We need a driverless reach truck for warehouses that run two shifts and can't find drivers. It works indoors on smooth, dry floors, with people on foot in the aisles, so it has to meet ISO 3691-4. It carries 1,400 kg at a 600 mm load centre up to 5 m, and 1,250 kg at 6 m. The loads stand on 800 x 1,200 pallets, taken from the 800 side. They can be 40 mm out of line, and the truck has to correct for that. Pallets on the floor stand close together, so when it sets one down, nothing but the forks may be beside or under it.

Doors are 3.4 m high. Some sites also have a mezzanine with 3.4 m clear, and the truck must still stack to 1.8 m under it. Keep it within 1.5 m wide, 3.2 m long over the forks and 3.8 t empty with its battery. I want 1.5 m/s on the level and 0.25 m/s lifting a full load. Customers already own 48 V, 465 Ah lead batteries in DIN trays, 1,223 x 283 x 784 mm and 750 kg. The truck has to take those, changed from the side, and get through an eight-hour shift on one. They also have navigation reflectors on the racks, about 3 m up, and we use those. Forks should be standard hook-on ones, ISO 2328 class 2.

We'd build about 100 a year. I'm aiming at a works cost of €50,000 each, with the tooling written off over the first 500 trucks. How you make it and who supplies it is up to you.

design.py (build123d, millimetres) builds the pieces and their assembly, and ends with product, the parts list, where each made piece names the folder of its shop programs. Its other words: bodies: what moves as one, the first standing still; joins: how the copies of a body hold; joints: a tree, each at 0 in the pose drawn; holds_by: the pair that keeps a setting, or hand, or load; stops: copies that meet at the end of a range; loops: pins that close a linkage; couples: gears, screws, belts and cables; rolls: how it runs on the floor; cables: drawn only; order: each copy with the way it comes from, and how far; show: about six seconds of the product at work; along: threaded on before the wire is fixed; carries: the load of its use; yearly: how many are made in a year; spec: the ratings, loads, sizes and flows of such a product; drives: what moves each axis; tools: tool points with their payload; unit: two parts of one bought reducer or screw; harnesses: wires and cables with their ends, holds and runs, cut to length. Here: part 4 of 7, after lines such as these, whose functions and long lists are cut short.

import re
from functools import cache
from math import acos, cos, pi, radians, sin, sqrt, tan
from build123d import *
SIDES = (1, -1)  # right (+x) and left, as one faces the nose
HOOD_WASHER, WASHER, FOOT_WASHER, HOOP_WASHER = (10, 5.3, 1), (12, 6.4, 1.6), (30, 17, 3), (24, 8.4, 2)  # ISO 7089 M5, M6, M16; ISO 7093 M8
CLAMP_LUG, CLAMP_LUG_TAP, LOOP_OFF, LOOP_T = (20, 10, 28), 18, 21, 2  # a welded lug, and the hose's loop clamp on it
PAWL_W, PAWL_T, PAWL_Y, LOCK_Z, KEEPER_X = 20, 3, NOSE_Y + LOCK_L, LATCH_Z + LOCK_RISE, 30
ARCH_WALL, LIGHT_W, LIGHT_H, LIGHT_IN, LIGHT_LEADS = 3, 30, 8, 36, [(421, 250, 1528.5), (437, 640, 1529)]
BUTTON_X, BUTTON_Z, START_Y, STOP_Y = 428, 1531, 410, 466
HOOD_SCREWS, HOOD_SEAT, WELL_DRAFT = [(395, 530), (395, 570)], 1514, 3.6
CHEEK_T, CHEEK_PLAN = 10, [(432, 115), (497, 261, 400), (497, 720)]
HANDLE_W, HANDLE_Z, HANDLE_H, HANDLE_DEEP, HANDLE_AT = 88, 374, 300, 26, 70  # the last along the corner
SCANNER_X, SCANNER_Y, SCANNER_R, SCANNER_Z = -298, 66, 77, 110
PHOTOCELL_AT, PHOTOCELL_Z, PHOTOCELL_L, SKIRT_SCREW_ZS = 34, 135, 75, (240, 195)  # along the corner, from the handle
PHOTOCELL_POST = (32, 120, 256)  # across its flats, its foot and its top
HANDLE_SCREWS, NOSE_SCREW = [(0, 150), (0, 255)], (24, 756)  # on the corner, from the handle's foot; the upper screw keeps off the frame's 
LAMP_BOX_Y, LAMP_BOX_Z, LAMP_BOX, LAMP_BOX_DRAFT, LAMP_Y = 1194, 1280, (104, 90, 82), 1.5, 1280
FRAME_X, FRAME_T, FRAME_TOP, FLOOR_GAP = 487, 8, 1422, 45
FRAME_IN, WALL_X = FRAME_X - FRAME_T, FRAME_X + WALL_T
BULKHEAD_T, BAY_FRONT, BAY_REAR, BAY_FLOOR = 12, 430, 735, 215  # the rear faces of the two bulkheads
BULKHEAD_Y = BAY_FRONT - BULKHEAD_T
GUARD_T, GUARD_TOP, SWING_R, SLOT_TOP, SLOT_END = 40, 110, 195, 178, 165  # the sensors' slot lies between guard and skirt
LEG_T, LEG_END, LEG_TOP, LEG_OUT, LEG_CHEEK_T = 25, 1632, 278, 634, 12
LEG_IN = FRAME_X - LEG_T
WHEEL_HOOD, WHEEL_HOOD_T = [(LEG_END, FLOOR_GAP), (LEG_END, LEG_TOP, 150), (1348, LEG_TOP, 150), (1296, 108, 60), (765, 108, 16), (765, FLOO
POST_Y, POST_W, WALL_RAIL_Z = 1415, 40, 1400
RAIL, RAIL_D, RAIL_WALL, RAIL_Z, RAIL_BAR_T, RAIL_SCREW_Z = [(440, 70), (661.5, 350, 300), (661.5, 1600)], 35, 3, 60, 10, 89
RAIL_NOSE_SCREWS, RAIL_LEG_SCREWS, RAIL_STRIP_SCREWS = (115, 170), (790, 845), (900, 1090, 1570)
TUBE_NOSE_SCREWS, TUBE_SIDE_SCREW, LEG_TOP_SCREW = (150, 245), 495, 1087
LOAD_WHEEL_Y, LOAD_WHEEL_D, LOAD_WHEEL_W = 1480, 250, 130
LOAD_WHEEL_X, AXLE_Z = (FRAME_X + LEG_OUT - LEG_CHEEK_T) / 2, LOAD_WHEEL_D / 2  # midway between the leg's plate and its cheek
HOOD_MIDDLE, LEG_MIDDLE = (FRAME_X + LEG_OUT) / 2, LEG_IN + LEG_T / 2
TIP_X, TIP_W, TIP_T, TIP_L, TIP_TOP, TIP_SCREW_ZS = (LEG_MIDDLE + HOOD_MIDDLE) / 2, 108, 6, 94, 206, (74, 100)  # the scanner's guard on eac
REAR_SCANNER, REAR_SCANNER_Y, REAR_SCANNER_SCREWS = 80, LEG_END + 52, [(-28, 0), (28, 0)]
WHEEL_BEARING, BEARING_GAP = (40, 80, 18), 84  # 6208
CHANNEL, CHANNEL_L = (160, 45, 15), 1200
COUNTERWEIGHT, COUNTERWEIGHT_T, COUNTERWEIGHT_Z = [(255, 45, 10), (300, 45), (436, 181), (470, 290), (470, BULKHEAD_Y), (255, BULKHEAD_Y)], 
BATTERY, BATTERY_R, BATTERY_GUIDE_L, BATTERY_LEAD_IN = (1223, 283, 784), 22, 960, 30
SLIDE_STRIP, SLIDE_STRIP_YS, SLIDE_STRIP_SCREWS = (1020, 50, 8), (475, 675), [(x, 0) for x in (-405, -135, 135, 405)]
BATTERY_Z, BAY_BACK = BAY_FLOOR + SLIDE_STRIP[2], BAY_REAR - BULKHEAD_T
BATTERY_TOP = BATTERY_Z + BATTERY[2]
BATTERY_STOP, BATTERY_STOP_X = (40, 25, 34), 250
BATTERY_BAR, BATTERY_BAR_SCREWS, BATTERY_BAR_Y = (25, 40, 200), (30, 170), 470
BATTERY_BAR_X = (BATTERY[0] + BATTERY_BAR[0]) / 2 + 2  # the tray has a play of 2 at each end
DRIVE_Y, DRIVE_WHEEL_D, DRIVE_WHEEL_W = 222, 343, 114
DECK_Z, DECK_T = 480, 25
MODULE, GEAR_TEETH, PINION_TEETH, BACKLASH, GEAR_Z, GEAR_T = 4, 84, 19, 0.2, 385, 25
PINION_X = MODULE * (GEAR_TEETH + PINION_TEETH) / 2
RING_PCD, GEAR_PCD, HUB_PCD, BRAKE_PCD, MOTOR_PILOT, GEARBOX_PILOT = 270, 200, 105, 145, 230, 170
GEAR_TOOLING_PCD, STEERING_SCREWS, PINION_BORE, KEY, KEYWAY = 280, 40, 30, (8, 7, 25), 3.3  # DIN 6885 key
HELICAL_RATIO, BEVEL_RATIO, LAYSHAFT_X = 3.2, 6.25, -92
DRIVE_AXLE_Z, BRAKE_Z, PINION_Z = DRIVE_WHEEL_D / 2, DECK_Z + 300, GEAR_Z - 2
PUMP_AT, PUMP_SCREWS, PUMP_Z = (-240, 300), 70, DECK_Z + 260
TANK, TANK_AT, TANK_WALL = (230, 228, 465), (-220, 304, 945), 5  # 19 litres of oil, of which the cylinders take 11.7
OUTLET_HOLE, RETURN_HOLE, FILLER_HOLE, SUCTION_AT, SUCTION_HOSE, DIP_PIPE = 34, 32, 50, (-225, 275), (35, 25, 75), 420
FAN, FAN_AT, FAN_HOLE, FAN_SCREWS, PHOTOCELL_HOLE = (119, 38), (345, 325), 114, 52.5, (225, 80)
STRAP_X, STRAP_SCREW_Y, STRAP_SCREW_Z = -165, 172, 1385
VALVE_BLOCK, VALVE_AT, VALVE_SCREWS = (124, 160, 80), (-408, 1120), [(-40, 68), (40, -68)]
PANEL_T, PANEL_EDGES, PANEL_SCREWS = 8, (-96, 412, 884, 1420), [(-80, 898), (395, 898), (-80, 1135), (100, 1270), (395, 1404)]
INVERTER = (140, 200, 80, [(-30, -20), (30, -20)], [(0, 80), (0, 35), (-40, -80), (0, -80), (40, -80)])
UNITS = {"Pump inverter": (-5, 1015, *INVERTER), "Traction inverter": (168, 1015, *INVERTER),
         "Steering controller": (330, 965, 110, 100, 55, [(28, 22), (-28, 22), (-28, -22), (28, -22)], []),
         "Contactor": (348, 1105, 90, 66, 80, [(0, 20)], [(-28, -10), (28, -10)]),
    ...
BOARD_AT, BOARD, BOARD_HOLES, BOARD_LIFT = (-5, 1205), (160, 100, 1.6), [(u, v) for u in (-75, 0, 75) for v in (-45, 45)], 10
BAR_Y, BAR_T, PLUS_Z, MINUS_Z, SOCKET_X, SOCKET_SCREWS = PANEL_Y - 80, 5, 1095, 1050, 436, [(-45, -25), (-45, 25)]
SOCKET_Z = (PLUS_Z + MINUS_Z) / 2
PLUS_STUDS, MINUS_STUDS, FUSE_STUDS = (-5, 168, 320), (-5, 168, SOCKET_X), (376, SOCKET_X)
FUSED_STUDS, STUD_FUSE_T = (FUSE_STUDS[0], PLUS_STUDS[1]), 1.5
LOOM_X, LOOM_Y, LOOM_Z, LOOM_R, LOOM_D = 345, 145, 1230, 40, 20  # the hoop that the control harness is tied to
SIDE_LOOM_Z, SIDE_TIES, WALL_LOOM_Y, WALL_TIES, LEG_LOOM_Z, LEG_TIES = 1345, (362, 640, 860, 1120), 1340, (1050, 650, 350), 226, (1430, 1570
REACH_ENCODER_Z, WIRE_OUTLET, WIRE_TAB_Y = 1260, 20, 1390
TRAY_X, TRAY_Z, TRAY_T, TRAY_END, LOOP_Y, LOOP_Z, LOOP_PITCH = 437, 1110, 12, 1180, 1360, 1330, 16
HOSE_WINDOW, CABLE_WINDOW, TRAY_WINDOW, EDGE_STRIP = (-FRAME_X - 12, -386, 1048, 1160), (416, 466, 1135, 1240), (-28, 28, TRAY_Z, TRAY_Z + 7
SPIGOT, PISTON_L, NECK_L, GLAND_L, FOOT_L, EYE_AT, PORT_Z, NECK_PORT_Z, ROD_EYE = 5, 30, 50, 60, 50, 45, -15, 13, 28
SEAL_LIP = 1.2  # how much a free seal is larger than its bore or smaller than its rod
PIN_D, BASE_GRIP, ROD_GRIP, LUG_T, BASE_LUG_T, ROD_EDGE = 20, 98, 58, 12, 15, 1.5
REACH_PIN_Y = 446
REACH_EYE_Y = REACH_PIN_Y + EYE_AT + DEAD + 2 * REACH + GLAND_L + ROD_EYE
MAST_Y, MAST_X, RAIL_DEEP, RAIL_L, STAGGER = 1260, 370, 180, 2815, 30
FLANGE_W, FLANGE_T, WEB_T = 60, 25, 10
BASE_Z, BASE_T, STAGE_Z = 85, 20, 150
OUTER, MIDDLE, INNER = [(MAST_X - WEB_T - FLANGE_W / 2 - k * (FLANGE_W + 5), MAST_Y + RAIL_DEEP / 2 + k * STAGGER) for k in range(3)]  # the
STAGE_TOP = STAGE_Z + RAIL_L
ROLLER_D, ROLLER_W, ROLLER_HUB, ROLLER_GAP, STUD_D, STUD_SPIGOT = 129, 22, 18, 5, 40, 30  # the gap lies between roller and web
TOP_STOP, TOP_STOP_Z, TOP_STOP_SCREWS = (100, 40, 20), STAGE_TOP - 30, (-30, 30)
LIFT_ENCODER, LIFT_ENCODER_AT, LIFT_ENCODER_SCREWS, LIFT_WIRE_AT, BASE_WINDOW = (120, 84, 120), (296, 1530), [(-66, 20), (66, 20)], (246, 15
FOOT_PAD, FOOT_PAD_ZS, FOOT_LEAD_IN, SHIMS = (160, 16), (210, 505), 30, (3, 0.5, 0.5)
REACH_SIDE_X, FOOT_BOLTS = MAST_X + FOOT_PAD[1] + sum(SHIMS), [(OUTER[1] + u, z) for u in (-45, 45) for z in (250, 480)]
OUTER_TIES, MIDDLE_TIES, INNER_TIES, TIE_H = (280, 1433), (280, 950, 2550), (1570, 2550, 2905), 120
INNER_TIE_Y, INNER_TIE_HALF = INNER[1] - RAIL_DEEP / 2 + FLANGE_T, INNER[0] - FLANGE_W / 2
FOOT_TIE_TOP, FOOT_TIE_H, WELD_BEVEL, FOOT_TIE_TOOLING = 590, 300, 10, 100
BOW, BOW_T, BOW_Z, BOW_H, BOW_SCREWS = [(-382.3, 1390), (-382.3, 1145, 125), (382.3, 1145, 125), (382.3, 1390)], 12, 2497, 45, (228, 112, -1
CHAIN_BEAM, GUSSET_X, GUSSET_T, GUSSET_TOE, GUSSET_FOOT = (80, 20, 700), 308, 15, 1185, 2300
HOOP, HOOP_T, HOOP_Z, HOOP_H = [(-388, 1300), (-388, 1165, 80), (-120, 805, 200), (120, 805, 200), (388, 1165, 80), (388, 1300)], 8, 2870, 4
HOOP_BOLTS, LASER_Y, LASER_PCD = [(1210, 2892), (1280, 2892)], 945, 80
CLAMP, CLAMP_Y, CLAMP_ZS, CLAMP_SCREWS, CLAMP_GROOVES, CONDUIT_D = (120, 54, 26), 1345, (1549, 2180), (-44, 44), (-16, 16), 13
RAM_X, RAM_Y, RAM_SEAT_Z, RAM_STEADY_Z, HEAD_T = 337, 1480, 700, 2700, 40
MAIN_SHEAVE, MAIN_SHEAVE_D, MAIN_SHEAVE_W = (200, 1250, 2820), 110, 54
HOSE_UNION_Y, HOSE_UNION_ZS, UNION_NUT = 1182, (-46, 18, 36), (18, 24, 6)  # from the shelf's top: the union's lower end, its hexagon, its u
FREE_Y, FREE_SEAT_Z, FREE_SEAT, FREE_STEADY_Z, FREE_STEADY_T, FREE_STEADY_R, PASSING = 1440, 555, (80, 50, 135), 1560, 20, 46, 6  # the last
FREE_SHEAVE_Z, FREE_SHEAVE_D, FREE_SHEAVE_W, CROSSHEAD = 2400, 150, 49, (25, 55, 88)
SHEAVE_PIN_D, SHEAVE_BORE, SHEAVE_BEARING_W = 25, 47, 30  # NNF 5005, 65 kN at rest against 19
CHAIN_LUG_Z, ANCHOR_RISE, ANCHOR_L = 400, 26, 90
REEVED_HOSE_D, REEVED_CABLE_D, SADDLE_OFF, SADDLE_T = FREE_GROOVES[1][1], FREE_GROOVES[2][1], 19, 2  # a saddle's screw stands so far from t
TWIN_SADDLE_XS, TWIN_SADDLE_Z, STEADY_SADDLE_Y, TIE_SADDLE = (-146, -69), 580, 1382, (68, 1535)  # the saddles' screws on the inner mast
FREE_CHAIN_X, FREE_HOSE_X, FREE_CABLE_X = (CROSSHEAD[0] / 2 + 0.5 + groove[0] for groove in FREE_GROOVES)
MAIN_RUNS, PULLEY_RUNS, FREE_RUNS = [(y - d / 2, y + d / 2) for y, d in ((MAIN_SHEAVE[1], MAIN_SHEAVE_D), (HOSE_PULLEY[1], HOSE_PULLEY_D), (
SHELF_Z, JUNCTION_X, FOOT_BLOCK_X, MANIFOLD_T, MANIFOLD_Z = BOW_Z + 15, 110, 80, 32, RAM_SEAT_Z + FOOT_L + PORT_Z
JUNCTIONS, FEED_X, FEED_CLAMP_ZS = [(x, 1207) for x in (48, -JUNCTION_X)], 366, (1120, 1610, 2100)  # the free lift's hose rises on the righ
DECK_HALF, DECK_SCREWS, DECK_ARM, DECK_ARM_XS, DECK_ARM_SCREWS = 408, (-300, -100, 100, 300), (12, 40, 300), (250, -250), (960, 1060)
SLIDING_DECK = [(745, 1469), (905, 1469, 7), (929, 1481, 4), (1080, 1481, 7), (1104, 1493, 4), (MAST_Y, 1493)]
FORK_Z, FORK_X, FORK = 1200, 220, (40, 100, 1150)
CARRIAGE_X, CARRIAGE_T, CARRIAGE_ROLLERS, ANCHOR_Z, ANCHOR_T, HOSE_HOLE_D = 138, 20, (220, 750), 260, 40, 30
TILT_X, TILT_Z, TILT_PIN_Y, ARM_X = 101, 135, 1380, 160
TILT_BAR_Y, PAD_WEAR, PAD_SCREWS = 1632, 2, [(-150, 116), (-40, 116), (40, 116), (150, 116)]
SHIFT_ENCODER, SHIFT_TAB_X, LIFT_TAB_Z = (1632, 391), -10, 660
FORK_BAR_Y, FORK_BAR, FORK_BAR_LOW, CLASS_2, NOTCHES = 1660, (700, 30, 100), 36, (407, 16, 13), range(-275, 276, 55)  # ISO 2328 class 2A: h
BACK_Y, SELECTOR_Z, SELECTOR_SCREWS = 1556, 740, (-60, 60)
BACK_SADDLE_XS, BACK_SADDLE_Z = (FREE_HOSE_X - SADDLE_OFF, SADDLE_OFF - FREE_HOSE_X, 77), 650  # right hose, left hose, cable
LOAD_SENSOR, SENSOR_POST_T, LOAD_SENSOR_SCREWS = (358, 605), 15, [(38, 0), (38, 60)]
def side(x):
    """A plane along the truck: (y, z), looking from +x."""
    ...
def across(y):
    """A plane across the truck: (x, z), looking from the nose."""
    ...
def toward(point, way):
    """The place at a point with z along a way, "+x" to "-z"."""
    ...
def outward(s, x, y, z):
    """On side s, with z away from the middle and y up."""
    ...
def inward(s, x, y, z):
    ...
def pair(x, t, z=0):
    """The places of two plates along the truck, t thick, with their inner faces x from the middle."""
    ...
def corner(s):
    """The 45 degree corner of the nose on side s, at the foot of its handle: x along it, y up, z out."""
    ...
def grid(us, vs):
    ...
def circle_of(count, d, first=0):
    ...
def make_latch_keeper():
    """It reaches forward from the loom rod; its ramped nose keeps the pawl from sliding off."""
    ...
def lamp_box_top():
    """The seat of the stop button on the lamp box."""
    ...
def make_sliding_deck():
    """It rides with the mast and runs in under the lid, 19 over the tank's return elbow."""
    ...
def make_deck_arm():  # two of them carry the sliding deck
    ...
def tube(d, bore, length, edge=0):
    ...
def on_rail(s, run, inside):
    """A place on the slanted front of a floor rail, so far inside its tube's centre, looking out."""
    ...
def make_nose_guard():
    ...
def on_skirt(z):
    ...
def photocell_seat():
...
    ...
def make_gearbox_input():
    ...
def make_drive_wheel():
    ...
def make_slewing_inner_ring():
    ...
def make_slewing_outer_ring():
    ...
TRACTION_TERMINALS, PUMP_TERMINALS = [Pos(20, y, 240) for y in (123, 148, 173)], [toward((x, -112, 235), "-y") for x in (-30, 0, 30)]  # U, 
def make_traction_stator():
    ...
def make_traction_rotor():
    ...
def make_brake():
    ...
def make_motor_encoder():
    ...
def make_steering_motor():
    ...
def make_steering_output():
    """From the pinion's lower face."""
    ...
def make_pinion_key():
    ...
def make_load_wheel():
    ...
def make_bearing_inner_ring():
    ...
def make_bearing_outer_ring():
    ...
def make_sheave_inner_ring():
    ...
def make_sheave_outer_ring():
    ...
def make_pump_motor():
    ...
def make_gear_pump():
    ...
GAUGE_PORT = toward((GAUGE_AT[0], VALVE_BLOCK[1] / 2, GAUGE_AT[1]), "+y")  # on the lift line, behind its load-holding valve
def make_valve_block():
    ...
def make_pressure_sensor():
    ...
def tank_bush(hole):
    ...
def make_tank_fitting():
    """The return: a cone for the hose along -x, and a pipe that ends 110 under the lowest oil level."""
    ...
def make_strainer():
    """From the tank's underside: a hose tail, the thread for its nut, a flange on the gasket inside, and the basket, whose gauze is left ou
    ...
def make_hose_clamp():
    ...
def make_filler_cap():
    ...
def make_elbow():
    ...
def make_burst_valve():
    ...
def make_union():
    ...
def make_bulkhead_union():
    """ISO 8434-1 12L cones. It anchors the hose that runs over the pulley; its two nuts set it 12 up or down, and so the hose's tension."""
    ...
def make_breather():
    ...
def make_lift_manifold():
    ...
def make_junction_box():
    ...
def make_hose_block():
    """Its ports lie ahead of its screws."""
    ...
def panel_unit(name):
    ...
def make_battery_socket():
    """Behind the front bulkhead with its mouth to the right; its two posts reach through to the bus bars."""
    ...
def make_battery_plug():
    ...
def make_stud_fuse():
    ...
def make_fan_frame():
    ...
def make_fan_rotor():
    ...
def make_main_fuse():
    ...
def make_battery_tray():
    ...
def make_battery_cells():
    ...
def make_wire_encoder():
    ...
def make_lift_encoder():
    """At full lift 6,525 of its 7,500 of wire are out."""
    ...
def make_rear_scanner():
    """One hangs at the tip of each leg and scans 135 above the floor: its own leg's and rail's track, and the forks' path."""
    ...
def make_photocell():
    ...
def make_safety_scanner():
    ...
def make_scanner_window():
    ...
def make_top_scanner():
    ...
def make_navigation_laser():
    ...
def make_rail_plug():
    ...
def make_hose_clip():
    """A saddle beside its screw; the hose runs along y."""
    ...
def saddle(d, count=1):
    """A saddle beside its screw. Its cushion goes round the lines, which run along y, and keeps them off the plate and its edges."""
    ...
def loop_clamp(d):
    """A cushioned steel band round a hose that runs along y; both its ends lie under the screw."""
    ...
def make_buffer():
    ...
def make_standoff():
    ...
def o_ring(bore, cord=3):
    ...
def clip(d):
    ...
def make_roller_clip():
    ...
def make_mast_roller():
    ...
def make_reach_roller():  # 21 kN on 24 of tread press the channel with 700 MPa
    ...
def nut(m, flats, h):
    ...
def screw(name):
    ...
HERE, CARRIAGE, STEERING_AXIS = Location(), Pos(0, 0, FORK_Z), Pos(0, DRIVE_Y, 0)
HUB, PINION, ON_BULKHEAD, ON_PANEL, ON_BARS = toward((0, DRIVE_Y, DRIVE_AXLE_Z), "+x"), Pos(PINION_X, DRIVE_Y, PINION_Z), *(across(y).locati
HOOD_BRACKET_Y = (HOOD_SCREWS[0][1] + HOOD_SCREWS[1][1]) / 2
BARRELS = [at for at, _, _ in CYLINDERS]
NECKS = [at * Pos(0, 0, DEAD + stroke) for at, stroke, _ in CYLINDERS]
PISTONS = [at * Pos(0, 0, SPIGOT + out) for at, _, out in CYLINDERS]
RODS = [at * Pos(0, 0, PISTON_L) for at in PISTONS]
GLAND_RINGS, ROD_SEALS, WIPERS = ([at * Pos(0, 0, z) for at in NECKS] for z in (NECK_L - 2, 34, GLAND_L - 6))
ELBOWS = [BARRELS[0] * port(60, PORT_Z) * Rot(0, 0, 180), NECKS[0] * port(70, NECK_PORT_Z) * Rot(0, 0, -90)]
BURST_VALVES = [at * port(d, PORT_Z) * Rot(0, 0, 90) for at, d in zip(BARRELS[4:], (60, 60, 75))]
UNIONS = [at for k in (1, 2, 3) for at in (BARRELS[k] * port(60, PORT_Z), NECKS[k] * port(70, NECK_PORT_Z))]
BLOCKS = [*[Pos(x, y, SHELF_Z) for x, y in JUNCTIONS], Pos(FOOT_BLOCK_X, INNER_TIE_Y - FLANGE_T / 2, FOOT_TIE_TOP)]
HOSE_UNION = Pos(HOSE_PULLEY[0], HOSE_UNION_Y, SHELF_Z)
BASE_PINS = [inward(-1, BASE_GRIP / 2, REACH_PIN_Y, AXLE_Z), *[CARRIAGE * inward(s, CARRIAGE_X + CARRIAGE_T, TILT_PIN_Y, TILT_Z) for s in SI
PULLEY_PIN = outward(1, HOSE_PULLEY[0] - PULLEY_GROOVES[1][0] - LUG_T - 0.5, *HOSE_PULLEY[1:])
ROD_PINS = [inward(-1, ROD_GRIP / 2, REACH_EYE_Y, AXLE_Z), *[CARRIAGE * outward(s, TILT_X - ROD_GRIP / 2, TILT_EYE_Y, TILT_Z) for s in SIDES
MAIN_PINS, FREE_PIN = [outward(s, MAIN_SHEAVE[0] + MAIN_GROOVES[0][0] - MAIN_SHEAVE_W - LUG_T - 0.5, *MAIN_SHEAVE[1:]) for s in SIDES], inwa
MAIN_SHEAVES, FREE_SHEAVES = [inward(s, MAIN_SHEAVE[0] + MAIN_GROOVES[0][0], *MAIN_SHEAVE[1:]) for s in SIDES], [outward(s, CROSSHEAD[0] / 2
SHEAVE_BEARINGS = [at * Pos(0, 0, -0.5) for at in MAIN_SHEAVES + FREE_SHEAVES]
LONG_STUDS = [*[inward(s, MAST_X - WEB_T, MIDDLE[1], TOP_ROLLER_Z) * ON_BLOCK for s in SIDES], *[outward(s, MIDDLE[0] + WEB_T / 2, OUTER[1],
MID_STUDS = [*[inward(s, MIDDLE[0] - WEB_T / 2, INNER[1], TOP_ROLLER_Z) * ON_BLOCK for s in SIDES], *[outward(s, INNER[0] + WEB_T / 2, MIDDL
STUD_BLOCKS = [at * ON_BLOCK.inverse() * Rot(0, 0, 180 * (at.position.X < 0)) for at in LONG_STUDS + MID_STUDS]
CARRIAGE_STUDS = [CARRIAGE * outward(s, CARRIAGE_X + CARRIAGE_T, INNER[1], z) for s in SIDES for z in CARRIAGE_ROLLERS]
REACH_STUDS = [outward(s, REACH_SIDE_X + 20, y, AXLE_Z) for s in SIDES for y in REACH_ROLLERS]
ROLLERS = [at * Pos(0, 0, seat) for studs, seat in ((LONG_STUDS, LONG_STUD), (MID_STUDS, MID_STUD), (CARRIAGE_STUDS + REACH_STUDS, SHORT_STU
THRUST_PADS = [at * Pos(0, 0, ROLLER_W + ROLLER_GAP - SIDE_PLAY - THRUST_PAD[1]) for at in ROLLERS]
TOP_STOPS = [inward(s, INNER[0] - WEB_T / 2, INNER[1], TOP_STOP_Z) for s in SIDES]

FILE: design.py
# Chain anchors, and the plates that they pass; a nut on each side sets them 13 up or down
ANCHORS = [(Pos(s * x, y, z), t) for x, y, z, t in ((MAIN_SHEAVE[0], MAIN_RUNS[0], SHELF_Z, 15), (FREE_CHAIN_X, FREE_RUNS[0], FREE_STEADY_Z + FREE_STEADY_T, FREE_STEADY_T),
                                                    (FREE_CHAIN_X, FREE_RUNS[1], FORK_Z + ANCHOR_Z + ANCHOR_T, ANCHOR_T), (MAIN_SHEAVE[0], MAIN_RUNS[1], CHAIN_LUG_Z, 25)) for s in SIDES]
WIRE_ENCODERS = [toward((TRAY_X, BAY_REAR, REACH_ENCODER_Z), "+y"), CARRIAGE * inward(1, ARM_X, *SHIFT_ENCODER)]
ON_BASE, REAR_SCANNERS = Pos(*LIFT_ENCODER_AT, BASE_Z), [toward((s * TIP_X, REAR_SCANNER_Y, TIP_TOP - TIP_T), "-z") for s in SIDES]
CORNER_POST = on_skirt(0) * toward((0, 0, -CHEEK_T - PHOTOCELL_POST[0] / 2), "+y")
PHOTOCELL = CORNER_POST * photocell_seat()
GAUGE, STUD_FUSES, OUTLET = ON_BULKHEAD * Pos(*VALVE_AT) * GAUGE_PORT, [ON_BARS * Pos(x, PLUS_Z, BAR_T) for x in FUSED_STUDS], Pos(*SUCTION_AT, TANK_AT[2])
CLAMPS, MANIFOLDS = [outward(s, MAST_X, CLAMP_Y, z) for s in SIDES for z in CLAMP_ZS], [outward(s, MAST_X, CLAMP_Y, MANIFOLD_Z) for s in SIDES]
HOSE_CLIPS = [toward((x, BOW[1][1], BOW_Z + BOW_H - 15), "-y") * Rot(0, 0, 180 * (x < 0)) for x in BOW_SCREWS]
# Saddles keep the reeved hoses and the cable taut in their grooves: under the main sheave and the pulley, under the free sheaves, and on the carriage
BACK_SADDLES = [CARRIAGE * toward((x, BACK_Y - CARRIAGE_T, BACK_SADDLE_Z), "-y") * Rot(0, 0, turn) for x, turn in zip(BACK_SADDLE_XS, (0, 180, 180))]
TWIN_SADDLES = [toward((x, INNER_TIE_Y - FLANGE_T, TWIN_SADDLE_Z), "-y") * Rot(0, 0, turn) for x, turn in zip(TWIN_SADDLE_XS, (180, 0))]
HOSE_SADDLES = [*[outward(s, FREE_SEAT[0] / 2, STEADY_SADDLE_Y, FREE_STEADY_Z + FREE_STEADY_T / 2) * Rot(0, 0, 180 * (s > 0)) for s in SIDES], *BACK_SADDLES[:2]]
CABLE_SADDLES = [BLOCKS[2] * Pos(-40, 0, 30) * Rot(0, 0, -90), toward((TIE_SADDLE[0], INNER_TIE_Y, TIE_SADDLE[1]), "+y"), BACK_SADDLES[2]]
# For cables only: 1 to 8 along the sides, 9 to 14 down the walls, 15 to 18 on the legs, 19 to 23 down to the lift encoder, 24 to 26 up to the navigation laser
TIE_MOUNTS = [*[inward(s, FRAME_IN if y < BAY_REAR else FRAME_X, y, SIDE_LOOM_Z) * Rot(0, 0, 90) for y in SIDE_TIES for s in SIDES],
              *[inward(s, FRAME_X, WALL_LOOM_Y, z) for z in WALL_TIES for s in SIDES], *[inward(s, LEG_IN, y, LEG_LOOM_Z) * Rot(0, 0, 90) for y in LEG_TIES for s in SIDES],
              *[outward(1, MAST_X, MAST_Y + 10, z) for z in (1050, 620)], toward((MAST_X + 10, MAST_Y + 10, 245), "-y"), Pos(260, MAST_Y - 25, BASE_Z) * Rot(0, 0, 90), Pos(110, MAST_Y + 200, BASE_Z),
              *[toward((OUTER[0], MAST_Y, z), "-y") for z in (2810, 2865)], Pos(210, 980, HOOP_Z + HOOP_H) * Rot(0, 0, -45)]
# Of the hoses' loop clamps: 1 to 3 on the outer tie, 4 to 6 on the right upright, 7 to 10 on the front bulkhead, 11 and 12 under the battery deck
CLAMP_LUGS = [*[Pos(x, MAST_Y - CLAMP_LUG[1] / 2, OUTER_TIES[0] + TIE_H / 2) for x in (-240, 0, 240)],
              *[toward((FEED_X - LOOP_OFF - CLAMP_LUG_TAP, MAST_Y - CLAMP_LUG[1] / 2, z), "+x") * Rot(0, 0, -90) for z in FEED_CLAMP_ZS],
              *[toward((x, BULKHEAD_Y, z), "-y") * Rot(0, 0, 90) for x, zs in ((-400, (700, 370)), (-430, (750, 330))) for z in zs],
              *[toward((x, y, BAY_FLOOR - 10), "-z") * Rot(0, 0, turn) for x, y, turn in ((-240, 530, -35), (-80, 715, -75))]]
LOOP_CLAMPS = [at * Plane((0, -CLAMP_LUG[1] / 2, CLAMP_LUG_TAP), x_dir=(0, 0, 1), z_dir=(0, -1, 0)).location for at in CLAMP_LUGS]
DECK_SEATS = [*[Pos(x, MAST_Y - 10, SLIDING_DECK[-1][1] + 3) for x in DECK_SCREWS], *[Pos(x, y, SLIDING_DECK[2][1] + 3) for x, y in grid(DECK_ARM_XS, DECK_ARM_SCREWS)]]
HOOP_PIVOTS, HOOP_SEATS = ([outward(s, HOOP[-1][0], *at) for s in SIDES] for at in HOOP_BOLTS)
LAMP_BOXES = [outward(s, WALL_X, LAMP_BOX_Y, LAMP_BOX_Z) for s in SIDES]
STOP_BUTTONS = [*[Pos(s * BUTTON_X, STOP_Y, BUTTON_Z) for s in SIDES], *[at * lamp_box_top() for at in LAMP_BOXES]]
KEY_SWITCH, START_BUTTON = (Pos(s * BUTTON_X, START_Y, BUTTON_Z) for s in SIDES)
PAWL, HOOD_SEATS = toward((0, PAWL_Y, LOCK_Z), "+y") * Rot(0, 0, 180), [Pos(s * x, y, HOOD_SEAT + ARCH_WALL) for s in SIDES for x, y in HOOD_SCREWS]
FOOT_SEATS = [outward(s, REACH_SIDE_X + 20, y, z) for s in SIDES for y, z in FOOT_BOLTS]
SLIDE_PAD, SELECTOR, FORK_SENSOR = (CARRIAGE * toward(at, "+y") for at in ((0, TILT_BAR_Y + 20, 0), (0, BACK_Y, SELECTOR_Z), (LOAD_SENSOR[0], FORK_BAR_Y, LOAD_SENSOR[1])))
# U, V and W of the traction motor, the pump motor and their inverters
PHASES = [*[Pos(0, DRIVE_Y, DECK_Z) * at for at in TRACTION_TERMINALS], *[Pos(*PUMP_AT, DECK_Z) * at for at in PUMP_TERMINALS],
          *[ON_BARS * Pos(*UNITS[name][:2]) * Pos(*at) for name in ("Traction inverter", "Pump inverter") for at in INVERTER[4][2:]]]


def on(places, pattern, z=0):
    """A pattern of points, z above each of some places."""
    return [at * Pos(u, v, z) for at in (places if isinstance(places, list) else [places]) for u, v in pattern]


def past(places, z):
    return on(places, [(0, 0)], z)


def load_wheels(*offsets):
    return [outward(s, LOAD_WHEEL_X + x, LOAD_WHEEL_Y, AXLE_Z) for s in SIDES for x in offsets]


def rail_ends(s):
    (x0, y0), (x1, y1, _), (_, y2) = RAIL
    return Plane((s * x0, y0, RAIL_Z), z_dir=(s * (x0 - x1), y0 - y1, 0)).location, toward((s * x1, y2, RAIL_Z), "+y")


def unit_place(name):
    return ON_PANEL * Pos(*UNITS[name][:2])


CLAMP_SEATS, HANDLE_SEATS = on(CLAMPS, grid(CLAMP_SCREWS, [0]), CLAMP[2]), on([corner(s).location for s in SIDES], HANDLE_SCREWS, 3 - HANDLE_DEEP)
BLOCK_SEATS = on(MANIFOLDS, grid(CLAMP_SCREWS, [0]), MANIFOLD_T) + on(BLOCKS[:2], grid((-40, 40), [0]), 30) + past(CABLE_SADDLES[0], SADDLE_T) + on(BLOCKS[2], [(40, 0)], 30)
BEARINGS = load_wheels(-BEARING_GAP / 2 - WHEEL_BEARING[2], BEARING_GAP / 2)
BAR_SCREWS = [ON_BARS * Pos(x, PLUS_Z, BAR_T + STUD_FUSE_T * (x in FUSED_STUDS)) for x in PLUS_STUDS + FUSE_STUDS] + on(ON_BARS, grid(MINUS_STUDS, [MINUS_Z]), BAR_T)

if __name__ == "__main__":
    assembly = Compound(children=[
        across(BAY_FRONT).location * make_front_bulkhead(),  # Front bulkhead-1
        across(BAY_REAR).location * make_rear_bulkhead(),  # Rear bulkhead-1
        across(BAY_FRONT).location * edge_strip(HOSE_WINDOW),  # Hose edge strip-1
        across(BAY_FRONT).location * edge_strip(CABLE_WINDOW),  # Cable edge strip-1
        *[Pos(s * TRAY_X, 0, 0) * across(BAY_REAR).location * edge_strip(TRAY_WINDOW) for s in SIDES],  # Tray edge strip
        Pos(0, 0, GUARD_TOP - GUARD_T) * make_nose_guard(),  # Nose guard-1
        HERE * make_right_side_frame(),  # Right side frame-1
        HERE * make_left_side_frame(),  # Left side frame-1
        HERE * make_right_skirt(),  # Right skirt-1
        HERE * make_left_skirt(),  # Left skirt-1
        Pos(0, 0, FLOOR_GAP) * make_belly_plate(),  # Belly plate-1
        Pos(0, 0, BAY_FLOOR - 10) * make_battery_deck(),  # Battery deck-1
        *[toward((s * BATTERY_BAR_X, BATTERY_BAR_Y, BAY_FLOOR + BATTERY_BAR[1] / 2), "+y") * make_battery_bar() for s in SIDES],  # Battery bar
        *[toward((s * BATTERY_STOP_X, BAY_BACK, BATTERY_TOP + 3 + BATTERY_STOP[1] / 2), "-y") * make_battery_stop() for s in SIDES],  # Battery stop
        *[Pos(0, y, BAY_FLOOR) * make_slide_strip() for y in SLIDE_STRIP_YS],  # Slide strip
        *[at * screw("Slide screw") for y in SLIDE_STRIP_YS for at in on(Pos(0, y, BATTERY_Z), SLIDE_STRIP_SCREWS, -PAD_WEAR)],  # Slide screw
        *[Pos(0, 0, COUNTERWEIGHT_Z + k * COUNTERWEIGHT_T) * make_counterweight() for k in range(4)],  # Counterweight
        toward((-BATTERY_GUIDE_L / 2, BAY_BACK - 4, BAY_FLOOR + BATTERY[2] / 2), "+x") * Rot(0, 0, 90) * make_battery_guide(),  # Battery guide-1
        Pos(0, 0, DECK_Z - DECK_T) * make_drive_deck(),  # Drive deck-1
        *[at * make_leg_plate() for at in pair(LEG_IN, LEG_T)],  # Leg plate
        *[at * make_wheel_hood() for at in pair(FRAME_X, LEG_OUT - FRAME_X)],  # Wheel hood
        *[at * make_leg_cheek() for at in pair(LEG_OUT - LEG_CHEEK_T, LEG_CHEEK_T)],  # Leg cheek
        *[toward((s * LEG_IN, BAY_FRONT, AXLE_Z), "+y") * Rot(0, 0, -90 * s) * make_reach_channel() for s in SIDES],  # Reach channel
        *[Pos(s * LEG_MIDDLE, POST_Y, LEG_TOP) * Rot(0, 0, 90) * make_wall_post() for s in SIDES],  # Wall post
        *[toward((s * LEG_MIDDLE, BAY_REAR, WALL_RAIL_Z), "+y") * Rot(0, 0, 90) * make_wall_rail() for s in SIDES],  # Wall rail
        *[toward((s * TRAY_X, BAY_REAR, TRAY_Z - TRAY_T / 2), "+y") * make_chain_tray() for s in SIDES],  # Chain tray
        *[at * Pos(REACH_PIN_Y, AXLE_Z) * make_reach_base_lug() for at in pair(BASE_GRIP / 2 - BASE_LUG_T, BASE_LUG_T)],  # Reach base lug
        *[corner(s).location * Pos(0, 0, -HANDLE_DEEP - 8) * make_handle_bracket() for s in SIDES],  # Handle bracket
        *[toward((0, HOOD_BRACKET_Y, 0), way) * make_hood_bracket() for way in ("-y", "+y")],  # Hood bracket
        Pos(0, 0, TANK_AT[2] - 8) * make_tank_shelf(),  # Tank shelf-1
        *[Pos(*TANK_AT) * toward((s * (TANK[0] / 2 + 3), -50, 17), "+y") * make_tank_stop() for s in SIDES],  # Tank stop
        toward((0, LOOM_Y, DECK_Z), "-y") * make_loom_rod(),  # Loom rod-1
        side(KEEPER_X).location * make_latch_keeper(),  # Latch keeper-1

        HERE * make_right_rail_bar(),  # Right rail bar-1
        HERE * make_left_rail_bar(),  # Left rail bar-1
        *[Pos(0, 0, RAIL_Z) * Rot(0, turn, 0) * make_rail_tube() for turn in (0, 180)],  # Rail tube
        *[at * make_rail_strip() for at in pair(LEG_OUT + RAIL_BAR_T, 3)],  # Rail strip
        *[at * make_rail_plug() for s in SIDES for at in rail_ends(s)],  # Rail plug
        *[at * screw("Rail screw") for s in SIDES for at in [on_rail(s, run, RAIL_D / 2) for run in RAIL_NOSE_SCREWS] + [outward(s, LEG_OUT + RAIL_BAR_T, y, RAIL_SCREW_Z) for y in RAIL_LEG_SCREWS]],  # Rail screw
        *[outward(s, LEG_OUT + RAIL_BAR_T + 3, y, RAIL_SCREW_Z) * screw("Strip screw") for s in SIDES for y in RAIL_STRIP_SCREWS],  # Strip screw
        *[Pos(s * x, y, RAIL_Z + RAIL_D / 2) * screw("Tube screw") for s in SIDES for x, y in tube_screws()],  # Tube screw
        *[Pos(s * HOOD_MIDDLE, LEG_TOP_SCREW, WHEEL_HOOD[3][1]) * screw("Leg screw") for s in SIDES],  # Leg screw
        *[side(s * TIP_X).location * make_tip_guard() for s in SIDES],  # Tip guard
        *[toward((s * x, LEG_END + TIP_T, z), "+y") * screw("Tip screw") for s in SIDES for x, z in grid((LEG_MIDDLE, HOOD_MIDDLE), TIP_SCREW_ZS)],  # Tip screw
        *[at * make_rear_scanner() for at in REAR_SCANNERS],  # Rear scanner
        *[at * Rot(180, 0, 0) * screw("Rear scanner screw") for at in on(REAR_SCANNERS, REAR_SCANNER_SCREWS, -TIP_T)],  # Rear scanner screw

        *[at * make_load_wheel() for at in load_wheels(0)],  # Load wheel
        *[at * make_bearing_outer_ring() for at in BEARINGS],  # Bearing outer ring
        *[at * make_bearing_inner_ring() for at in BEARINGS],  # Bearing inner ring
        *[at * make_bearing_spacer() for at in load_wheels(-BEARING_GAP / 2)],  # Bearing spacer
        *[at * Rot(turn, 0, 0) * Pos(0, 0, BEARING_GAP / 2 + WHEEL_BEARING[2]) * make_wheel_spacer() for at in load_wheels(0) for turn in (180, 0)],  # Wheel spacer
        *[at * make_load_axle() for at in load_wheels(LEG_IN - LOAD_WHEEL_X)],  # Load axle
        *[inward(s, LEG_IN - CHANNEL[2], LOAD_WHEEL_Y, AXLE_Z) * screw("Axle screw") for s in SIDES],  # Axle screw

        STEERING_AXIS * make_gearbox_case(),  # Gearbox case-1
        STEERING_AXIS * make_gearbox_input(),  # Gearbox input-1
        Pos(LAYSHAFT_X, DRIVE_Y) * make_gearbox_layshaft(),  # Gearbox layshaft-1
        HUB * make_gearbox_hub(),  # Gearbox hub-1
        HUB * make_drive_wheel(),  # Drive wheel-1
        *[at * screw("Wheel bolt") for at in on(HUB, circle_of(5, HUB_PCD), 20)],  # Wheel bolt
        Pos(0, DRIVE_Y, GEAR_Z) * make_steering_gear(),  # Steering gear-1
        Pos(0, DRIVE_Y, GEAR_Z + GEAR_T) * make_slewing_inner_ring(),  # Slewing inner ring-1
        Pos(0, DRIVE_Y, GEAR_Z + GEAR_T) * make_slewing_outer_ring(),  # Slewing outer ring-1
        *[at * screw("Gear bolt") for at in on(STEERING_AXIS, circle_of(8, GEAR_PCD), GEAR_Z + GEAR_T + 40)],  # Gear bolt
        *[at * screw("Ring screw") for at in on(STEERING_AXIS, circle_of(4, RING_PCD, 45), DECK_Z - 0.5)],  # Ring screw
        Pos(0, DRIVE_Y, DECK_Z) * make_traction_stator(),  # Traction stator-1
        Pos(0, DRIVE_Y, DECK_Z) * make_traction_rotor(),  # Traction rotor-1
        *[at * screw("Ring bolt") for at in on(STEERING_AXIS, circle_of(8, RING_PCD, 22.5), DECK_Z + 15)],  # Ring bolt
        Pos(0, DRIVE_Y, BRAKE_Z) * make_brake(),  # Brake-1
        *[at * screw("Brake screw") for at in on(STEERING_AXIS, circle_of(3, BRAKE_PCD, 90), BRAKE_Z + 55)],  # Brake screw
        Pos(0, DRIVE_Y, BRAKE_Z + 55) * make_motor_encoder(),  # Motor encoder-1
        *[at * make_wire_encoder() for at in WIRE_ENCODERS],  # Wire encoder
        ON_BASE * make_lift_encoder(),  # Lift encoder-1
        *[at * screw("Encoder screw") for at in on(STEERING_AXIS, grid((-38, 38), [0]), BRAKE_Z + 59) + on(WIRE_ENCODERS, grid([0], (-38, 38)), 4) + on(ON_BASE, LIFT_ENCODER_SCREWS, 4)],  # Encoder screw
        Pos(PINION_X, DRIVE_Y, DECK_Z) * make_steering_motor(),  # Steering motor-1
        PINION * make_steering_output(),  # Steering output-1
        PINION * make_pinion_key(),  # Pinion key-1
        PINION * make_steering_pinion(),  # Steering pinion-1
        PINION * Pos(0, 0, -3) * tube(38, 8.4, 3),  # Pinion washer-1
        PINION * toward((0, 0, -3), "-z") * screw("Pinion screw"),  # Pinion screw-1
        *[Pos(x, y, DECK_Z + 12) * screw("Steering screw") for x, y in square((PINION_X, DRIVE_Y), STEERING_SCREWS)],  # Steering screw

        Pos(*PUMP_AT, DECK_Z) * make_pump_motor(),  # Pump motor-1
        *[Pos(x, y, DECK_Z + 14) * screw("Pump motor screw") for x, y in square(PUMP_AT, PUMP_SCREWS)],  # Pump motor screw
        Pos(*PUMP_AT, PUMP_Z) * make_gear_pump(),  # Gear pump-1
        *[at * screw("Pump screw") for at in on(Pos(*PUMP_AT, PUMP_Z), grid([0], (-56, 56)), 14)],  # Pump screw
        Pos(*TANK_AT) * make_tank(),  # Tank-1
        OUTLET * make_strainer(),  # Strainer-1
        OUTLET * Pos(0, 0, TANK_WALL) * tube(46, 33, 2),  # Strainer gasket-1
        OUTLET * Pos(0, 0, -8) * nut(33, 41, 8),  # Strainer nut-1
        Pos(*SUCTION_AT, PUMP_Z + 106) * tube(*SUCTION_HOSE),  # Suction hose-1
        *[Pos(*SUCTION_AT, PUMP_Z + z) * make_hose_clamp() for z in (114, 161)],  # Hose clamp
        Pos(*TANK_AT) * tank_ports()[1] * tank_bush(RETURN_HOLE),  # Tank bush-1
        Pos(*TANK_AT) * tank_ports()[2] * tank_bush(FILLER_HOLE),  # Filler bush-1
        Pos(*TANK_AT) * tank_ports()[1] * make_tank_fitting(),  # Tank fitting-1
        Pos(*TANK_AT) * tank_ports()[2] * make_filler_cap(),  # Filler cap-1
        side(STRAP_X).location * make_tank_strap(),  # Tank strap-1
        *[at * screw("Strap screw") for at in (Pos(STRAP_X, STRAP_SCREW_Y, TANK_AT[2] + 2), toward((STRAP_X, BAY_FRONT + 2, STRAP_SCREW_Z), "+y"))],  # Strap screw
        ON_BULKHEAD * Pos(*VALVE_AT) * make_valve_block(),  # Valve block-1
        *[at * screw("Valve screw") for at in on(ON_BULKHEAD * Pos(*VALVE_AT), VALVE_SCREWS, VALVE_BLOCK[2])],  # Valve screw
        GAUGE * make_pressure_sensor(),  # Pressure sensor-1
        Pos(*FAN_AT, DECK_Z) * make_fan_frame(),  # Fan frame-1
        Pos(*FAN_AT, DECK_Z) * make_fan_rotor(),  # Fan rotor-1
        *[Pos(x, y, DECK_Z + FAN[1]) * screw("Fan screw") for x, y in square(FAN_AT, FAN_SCREWS)],  # Fan screw

        ON_BULKHEAD * make_electrical_panel(),  # Electrical panel-1
        *[at * screw("Panel screw") for at in on(ON_PANEL, PANEL_SCREWS)],  # Panel screw
        *[unit_place(name) * panel_unit(name) for name in ("Traction inverter", "Pump inverter")],  # Inverter
        unit_place("Steering controller") * panel_unit("Steering controller"),  # Steering controller-1
        unit_place("Contactor") * panel_unit("Contactor"),  # Contactor-1
        unit_place("Converter") * panel_unit("Converter"),  # Converter-1
        unit_place("Fuse box") * panel_unit("Fuse box"),  # Fuse box-1
        unit_place("Horn") * panel_unit("Horn"),  # Horn-1
        unit_place("Navigation controller") * panel_unit("Navigation controller"),  # Navigation controller-1
        unit_place("Safety controller") * panel_unit("Safety controller"),  # Safety controller-1
        unit_place("Radio") * panel_unit("Radio"),  # Radio-1

        *[at * screw("Unit screw") for at in on(ON_PANEL, panel_taps(), 4)],  # Unit screw
        *[at * make_standoff() for at in on(ON_PANEL * Pos(*BOARD_AT), BOARD_HOLES)],  # Standoff
        ON_PANEL * Pos(*BOARD_AT, BOARD_LIFT) * make_valve_board(),  # Valve board-1
        *[at * screw("Board screw") for at in on(ON_PANEL * Pos(*BOARD_AT), BOARD_HOLES, BOARD_LIFT + BOARD[2])],  # Board screw
        Pos(SOCKET_X, BAY_FRONT, SOCKET_Z) * make_battery_socket(),  # Battery socket-1
        Pos(SOCKET_X, BAY_FRONT, SOCKET_Z) * make_battery_plug(),  # Battery plug-1
        *[toward((SOCKET_X + u, BAY_FRONT + 32, SOCKET_Z + v), "+y") * screw("Socket screw") for u, v in SOCKET_SCREWS],  # Socket screw
        ON_BARS * Pos(0, PLUS_Z) * make_plus_bar(),  # Plus bar-1
        ON_BARS * Pos(0, MINUS_Z) * make_minus_bar(),  # Minus bar-1
        ON_BARS * Pos(0, PLUS_Z) * make_main_fuse(),  # Main fuse-1
        *[at * make_stud_fuse() for at in STUD_FUSES],  # Stud fuse
        *[at * screw("Bar screw") for at in BAR_SCREWS],  # Bar screw
        *[at * screw("Phase screw") for at in PHASES],  # Phase screw
        Pos(0, BAY_FRONT, BATTERY_Z) * make_battery_tray(),  # Battery tray-1
        Pos(0, BAY_FRONT, BATTERY_Z) * make_battery_cells(),  # Battery cells-1
        *[Pos(x, y, BAY_FLOOR + BATTERY_BAR[1]) * screw("Battery bar screw") for x, y in battery_bar_screws()],  # Battery bar screw
        Pos(SCANNER_X, SCANNER_Y, SCANNER_Z) * make_safety_scanner(),  # Safety scanner-1
        Pos(SCANNER_X, SCANNER_Y, SCANNER_Z) * make_scanner_window(),  # Scanner window-1
        *[toward((SCANNER_X + 50 * s, SCANNER_Y + 40, GUARD_TOP - GUARD_T), "-z") * screw("Scanner screw") for s in SIDES],  # Scanner screw
        CORNER_POST * make_photocell_post(),  # Photocell post-1
        PHOTOCELL * make_photocell(),  # Photocell-1
        *[on_skirt(z) * screw("Skirt screw") for z in SKIRT_SCREW_ZS],  # Skirt screw

        *[at * make_eye_base() for at in BARRELS[:3]],  # Eye base
        *[at * make_foot_base() for at in BARRELS[3:6]],  # Foot base
        BARRELS[6] * make_free_lift_base(),  # Free lift base-1
        BARRELS[0] * make_reach_barrel(),  # Reach barrel-1
        *[at * make_tilt_barrel() for at in BARRELS[1:3]],  # Tilt barrel
        BARRELS[3] * make_shift_barrel(),  # Shift barrel-1
        *[at * make_ram_barrel() for at in BARRELS[4:6]],  # Ram barrel
        BARRELS[6] * make_free_lift_barrel(),  # Free lift barrel-1
        *[at * make_neck() for at in NECKS[:6]],  # Neck
        NECKS[6] * make_free_lift_neck(),  # Free lift neck-1
        *[at * make_gland() for at in NECKS[:4]],  # Gland
        *[at * make_ram_gland() for at in NECKS[4:6]],  # Ram gland
        NECKS[6] * make_free_lift_gland(),  # Free lift gland-1
        *[at * o_ring(56) for at in GLAND_RINGS[:6]],  # Gland ring
        GLAND_RINGS[6] * o_ring(71),  # Free lift gland ring-1
        *[at * tube(38, 32 - SEAL_LIP, 7) for at in ROD_SEALS[:4]],  # Rod seal
        *[at * tube(48, 40 - SEAL_LIP, 7) for at in ROD_SEALS[4:6]],  # Ram seal
        ROD_SEALS[6] * tube(63, 55 - SEAL_LIP, 7),  # Free lift seal-1
        *[at * tube(40, 32, 6) for at in WIPERS[:4]],  # Rod wiper
        *[at * tube(48, 40, 6) for at in WIPERS[4:6]],  # Ram wiper
        WIPERS[6] * tube(63, 55, 6),  # Free lift wiper-1
        *[at * make_piston() for at in PISTONS[:6]],  # Piston
        PISTONS[6] * make_free_lift_piston(),  # Free lift piston-1
        *[at * tube(50 + SEAL_LIP, 42, 8) for at in past(PISTONS[:6], 11)],  # Piston seal
        PISTONS[6] * Pos(0, 0, 11) * tube(65 + SEAL_LIP, 57, 8),  # Free lift piston seal-1
        *[at * o_ring(14, 2) for at in past(RODS, -0.75)],  # Rod end ring
        *[at * toward((0, 0, 13), "-z") * screw("Piston screw") for at in PISTONS],  # Piston screw
        RODS[0] * make_reach_rod(),  # Reach rod-1
        *[at * make_tilt_rod() for at in RODS[1:3]],  # Tilt rod
        RODS[3] * make_shift_rod(),  # Shift rod-1
        *[at * make_ram_rod() for at in RODS[4:6]],  # Ram rod
        RODS[6] * make_free_lift_rod(),  # Free lift rod-1
        *[at * make_elbow() for at in ELBOWS],  # Elbow
        *[at * make_burst_valve() for at in BURST_VALVES],  # Burst valve
        *[at * make_union() for at in UNIONS],  # Union
        *[at * port(d + 10, NECK_PORT_Z) * make_breather() for at, d in zip(NECKS[4:], (60, 60, 75))],  # Breather
        *[at * make_base_pin() for at in BASE_PINS],  # Base pin
        *[at * make_rod_pin() for at in ROD_PINS],  # Rod pin
        *[at * Rot(0, 0, -90) * clip(PIN_D) for at in past(BASE_PINS, BASE_GRIP + 0.45) + past(ROD_PINS, ROD_GRIP + 0.45)],  # Pin clip

        Pos(0, 0, BASE_Z - BASE_T) * make_reach_base(),  # Reach base-1
        *[at * make_reach_side() for at in pair(REACH_SIDE_X, 20)],  # Reach side
        *[at * Pos(REACH_EYE_Y, AXLE_Z) * Rot(0, 0, 90) * make_reach_rod_lug() for at in pair(ROD_GRIP / 2 - LUG_T, LUG_T)],  # Reach rod lug
        *[Pos(x, y, BASE_Z) * make_buffer() for x, y in buffers()],  # Buffer
        *[at * make_long_stud() for at in LONG_STUDS],  # Long stud
        *[at * make_mid_stud() for at in MID_STUDS],  # Mid stud
        *[at * make_short_stud() for at in CARRIAGE_STUDS + REACH_STUDS],  # Short stud
        *[at * make_stud_block() for at in STUD_BLOCKS],  # Stud block
        *[at * make_mast_roller() for at in ROLLERS[:12]],  # Mast roller
        *[at * make_reach_roller() for at in ROLLERS[12:]],  # Reach roller
        *[at * make_roller_clip() for at in past(ROLLERS, ROLLER_HUB + 0.05)],  # Roller clip
        *[at * make_thrust_pad() for at in THRUST_PADS],  # Thrust pad

        *[at * make_rail_flange() for at in on(HERE, flanges(OUTER), BASE_Z) + on(HERE, flanges(INNER), STAGE_Z)],  # Rail flange
        *[at * make_outer_web() for at in pair(MAST_X - WEB_T, WEB_T)],  # Outer web
        *[Pos(s * (MAST_X + FOOT_PAD[1] / 2), OUTER[1]) * Rot(0, 0, -90 * s) * make_foot_pad() for s in SIDES],  # Foot pad
        *[at * make_foot_shim() for at in pair(REACH_SIDE_X - SHIMS[0], SHIMS[0])],  # Foot shim
        *[at * make_thin_shim() for k in (2, 3) for at in pair(REACH_SIDE_X - sum(SHIMS[:k]), SHIMS[1])],  # Thin shim
        *[at * tube(*FOOT_WASHER) for at in FOOT_SEATS],  # Foot washer
        *[at * screw("Foot bolt") for at in past(FOOT_SEATS, FOOT_WASHER[2])],  # Foot bolt
        toward((0, MAST_Y, OUTER_TIES[0]), "-y") * make_outer_tie(),  # Outer tie-1
        toward((0, MAST_Y, OUTER_TIES[1]), "-y") * make_deck_tie(),  # Deck tie-1
        Pos(0, 0, BOW_Z) * make_mast_bow(),  # Mast bow-1
        Pos(0, 0, BOW_Z) * make_bow_shelf(),  # Bow shelf-1
        toward((-CHAIN_BEAM[2] / 2, MAST_Y - CHAIN_BEAM[1] / 2, BOW_Z + BOW_H - CHAIN_BEAM[0] / 2), "+x") * Rot(0, 0, 90) * make_chain_beam(),  # Chain beam-1
        *[at * make_bow_gusset() for at in pair(GUSSET_X, GUSSET_T)],  # Bow gusset
        HOSE_UNION * make_bulkhead_union(),  # Bulkhead union-1
        *[HOSE_UNION * Pos(0, 0, z) * nut(*UNION_NUT) for z in (0, BOW_Z - SHELF_Z - UNION_NUT[2])],  # Union nut
        *[toward((s * RAM_X, MAST_Y + RAIL_DEEP, RAM_SEAT_Z - 20), "+y") * make_ram_seat() for s in SIDES],  # Ram seat
        *[toward((s * RAM_X, RAM_Y, RAM_SEAT_Z - 40), "-z") * screw("Ram foot screw") for s in SIDES],  # Ram foot screw
        *[Pos(s * RAM_X, RAM_Y, RAM_STEADY_Z) * make_ram_steady() for s in SIDES],  # Ram steady
        *[Pos(0, LOOP_Y, LOOP_Z - 3) * Rot(0, turn, 0) * Pos(0, 0, -3) * make_loop_bracket() for turn in (0, 180)],  # Loop bracket
        outward(1, MAST_X, WIRE_TAB_Y, REACH_ENCODER_Z + WIRE_OUTLET) * Rot(0, 0, 90) * make_wire_tab(),  # Wire tab-1
        side(0).location * make_sliding_deck(),  # Sliding deck-1
        *[toward((x, MAST_Y - 20, SLIDING_DECK[2][1] - DECK_ARM[1] / 2), "-y") * make_deck_arm() for x in DECK_ARM_XS],  # Deck arm
        *[at * screw("Deck screw") for at in DECK_SEATS],  # Deck screw
        *[at * make_clamp_lug() for at in CLAMP_LUGS],  # Clamp lug
        *[at * loop_clamp(16) for at in LOOP_CLAMPS[:6]],  # Lift hose clamp
        *[at * loop_clamp(10) for at in LOOP_CLAMPS[6:]],  # Reach hose clamp
        *[at * screw("Loop screw") for at in past(LOOP_CLAMPS, LOOP_T)],  # Loop screw
        *[at * make_cable_clamp() for at in CLAMPS],  # Cable clamp
        *[at * tube(*WASHER) for at in CLAMP_SEATS],  # Clamp washer
        *[at * screw("Clamp screw") for at in past(CLAMP_SEATS, WASHER[2])],  # Clamp screw
        *[at * make_hose_clip() for at in HOSE_CLIPS],  # Hose clip
        *[at * screw("Clip screw") for at in past(HOSE_CLIPS, 2)],  # Clip screw
        *[at * make_lift_manifold() for at in MANIFOLDS],  # Lift manifold
        BLOCKS[0] * make_junction_box(),  # Junction box-1
        *[at * make_hose_block() for at in BLOCKS[1:]],  # Hose block
        *[at * screw("Block screw") for at in BLOCK_SEATS],  # Block screw
        *[at * saddle(REEVED_HOSE_D, 2) for at in TWIN_SADDLES],  # Twin saddle
        *[at * saddle(REEVED_HOSE_D) for at in HOSE_SADDLES],  # Hose saddle
        *[at * saddle(REEVED_CABLE_D) for at in CABLE_SADDLES],  # Cable saddle
        *[at * screw("Saddle screw") for at in past(TWIN_SADDLES + HOSE_SADDLES[:2] + CABLE_SADDLES[1:2] + BACK_SADDLES, SADDLE_T)],  # Saddle screw

        *[at * make_hoop_lug() for at in pair(MAST_X, 10)],  # Hoop lug
        Pos(0, 0, HOOP_Z) * make_sensor_hoop(),  # Sensor hoop-1
        *[at * screw("Hoop bolt") for at in HOOP_SEATS],  # Hoop bolt
        *[at * tube(*HOOP_WASHER) for at in HOOP_PIVOTS],  # Hoop washer
        *[at * screw("Hoop pivot bolt") for at in past(HOOP_PIVOTS, HOOP_WASHER[2])],  # Hoop pivot bolt
        Pos(0, 0, HOOP_Z + HOOP_H - 6) * make_laser_plate(),  # Laser plate-1
        Pos(0, LASER_Y, HOOP_Z + HOOP_H) * make_navigation_laser(),  # Navigation laser-1
        *[toward((x, LASER_Y + y, HOOP_Z + HOOP_H - 6), "-z") * screw("Laser screw") for x, y in circle_of(3, LASER_PCD, 90)],  # Laser screw
        *[at * make_scanner_cheek() for at in pair(51, 4)],  # Scanner cheek
        top_scanner() * make_top_scanner(),  # Top scanner-1
        *[outward(s, 55, y, z) * screw("Top scanner screw") for s in SIDES for y, z in top_scanner_screws()],  # Top scanner screw

        *[at * make_middle_flange() for at in on(HERE, flanges(MIDDLE), STAGE_Z)],  # Middle flange
        *[at * make_middle_web() for at in pair(MIDDLE[0] - WEB_T / 2, WEB_T)],  # Middle web
        *[toward((0, MAST_Y + STAGGER, z), "-y") * make_middle_tie() for z in MIDDLE_TIES],  # Middle tie
        Pos(0, 0, STAGE_TOP) * make_head_plate(),  # Head plate-1
        *[at * screw("Head bolt") for at in on(HERE, flanges(MIDDLE), STAGE_TOP + HEAD_T)],  # Head bolt
        *[Pos(s * RAM_X, RAM_Y, STAGE_TOP + HEAD_T) * screw("Ram head screw") for s in SIDES],  # Ram head screw
        *[at * Pos(0, 0, z) * make_sheave_cheek() for at in MAIN_PINS for z in (0, MAIN_GRIP - LUG_T)],  # Sheave cheek
        *[at * make_main_sheave() for at in MAIN_SHEAVES],  # Main sheave
        *[at * make_sheave_inner_ring() for at in SHEAVE_BEARINGS],  # Sheave inner ring
        *[at * make_sheave_outer_ring() for at in past(SHEAVE_BEARINGS, 0.5)],  # Sheave outer ring
        *[at * make_main_spacer() for at in past(SHEAVE_BEARINGS[:2], SHEAVE_BEARING_W)],  # Main spacer
        *[PULLEY_PIN * Pos(0, 0, z) * make_pulley_cheek() for z in (0, ROD_GRIP - LUG_T)],  # Pulley cheek
        PULLEY_PIN * Pos(0, 0, LUG_T + 0.5) * make_hose_pulley(),  # Hose pulley-1
        *[at * make_main_sheave_pin() for at in MAIN_PINS],  # Main sheave pin
        *[at * clip(SHEAVE_PIN_D) for at in past(MAIN_PINS, MAIN_GRIP + 0.45) + past(FREE_PIN, FREE_GRIP + 0.45)],  # Sheave clip

        *[at * make_inner_web() for at in pair(INNER[0] - WEB_T / 2, WEB_T)],  # Inner web
        toward((0, INNER_TIE_Y, FOOT_TIE_TOP - FOOT_TIE_H / 2), "-y") * make_foot_tie(),  # Foot tie-1
        *[toward((0, INNER_TIE_Y, z), "-y") * make_inner_tie() for z in INNER_TIES],  # Inner tie
        *[at * make_top_stop() for at in TOP_STOPS],  # Top stop
        *[at * screw("Top stop screw") for at in on(TOP_STOPS, grid(TOP_STOP_SCREWS, [0]), TOP_STOP[2])],  # Top stop screw
        *[toward((s * MAIN_SHEAVE[0], INNER_TIE_Y - FLANGE_T, CHAIN_LUG_Z - 12.5), "-y") * make_chain_lug() for s in SIDES],  # Chain lug
        toward((0, INNER_TIE_Y, FREE_SEAT_Z - FREE_SEAT[1] / 2), "+y") * make_free_lift_seat(),  # Free lift seat-1
        side(-FLANGE_T / 2).location * make_seat_rib(),  # Seat rib-1
        toward((0, FREE_Y, FREE_SEAT_Z - FREE_SEAT[1]), "-z") * screw("Free lift foot screw"),  # Free lift foot screw-1
        Pos(0, FREE_Y, FREE_STEADY_Z) * make_free_lift_steady(),  # Free lift steady-1
        Pos(0, FREE_Y, FREE_SHEAVE_Z - CROSSHEAD[2] + 20) * screw("Crosshead stud"),  # Crosshead stud-1
        Pos(0, FREE_Y, FREE_SHEAVE_Z) * make_crosshead(),  # Crosshead-1
        *[at * make_free_sheave() for at in FREE_SHEAVES],  # Free sheave
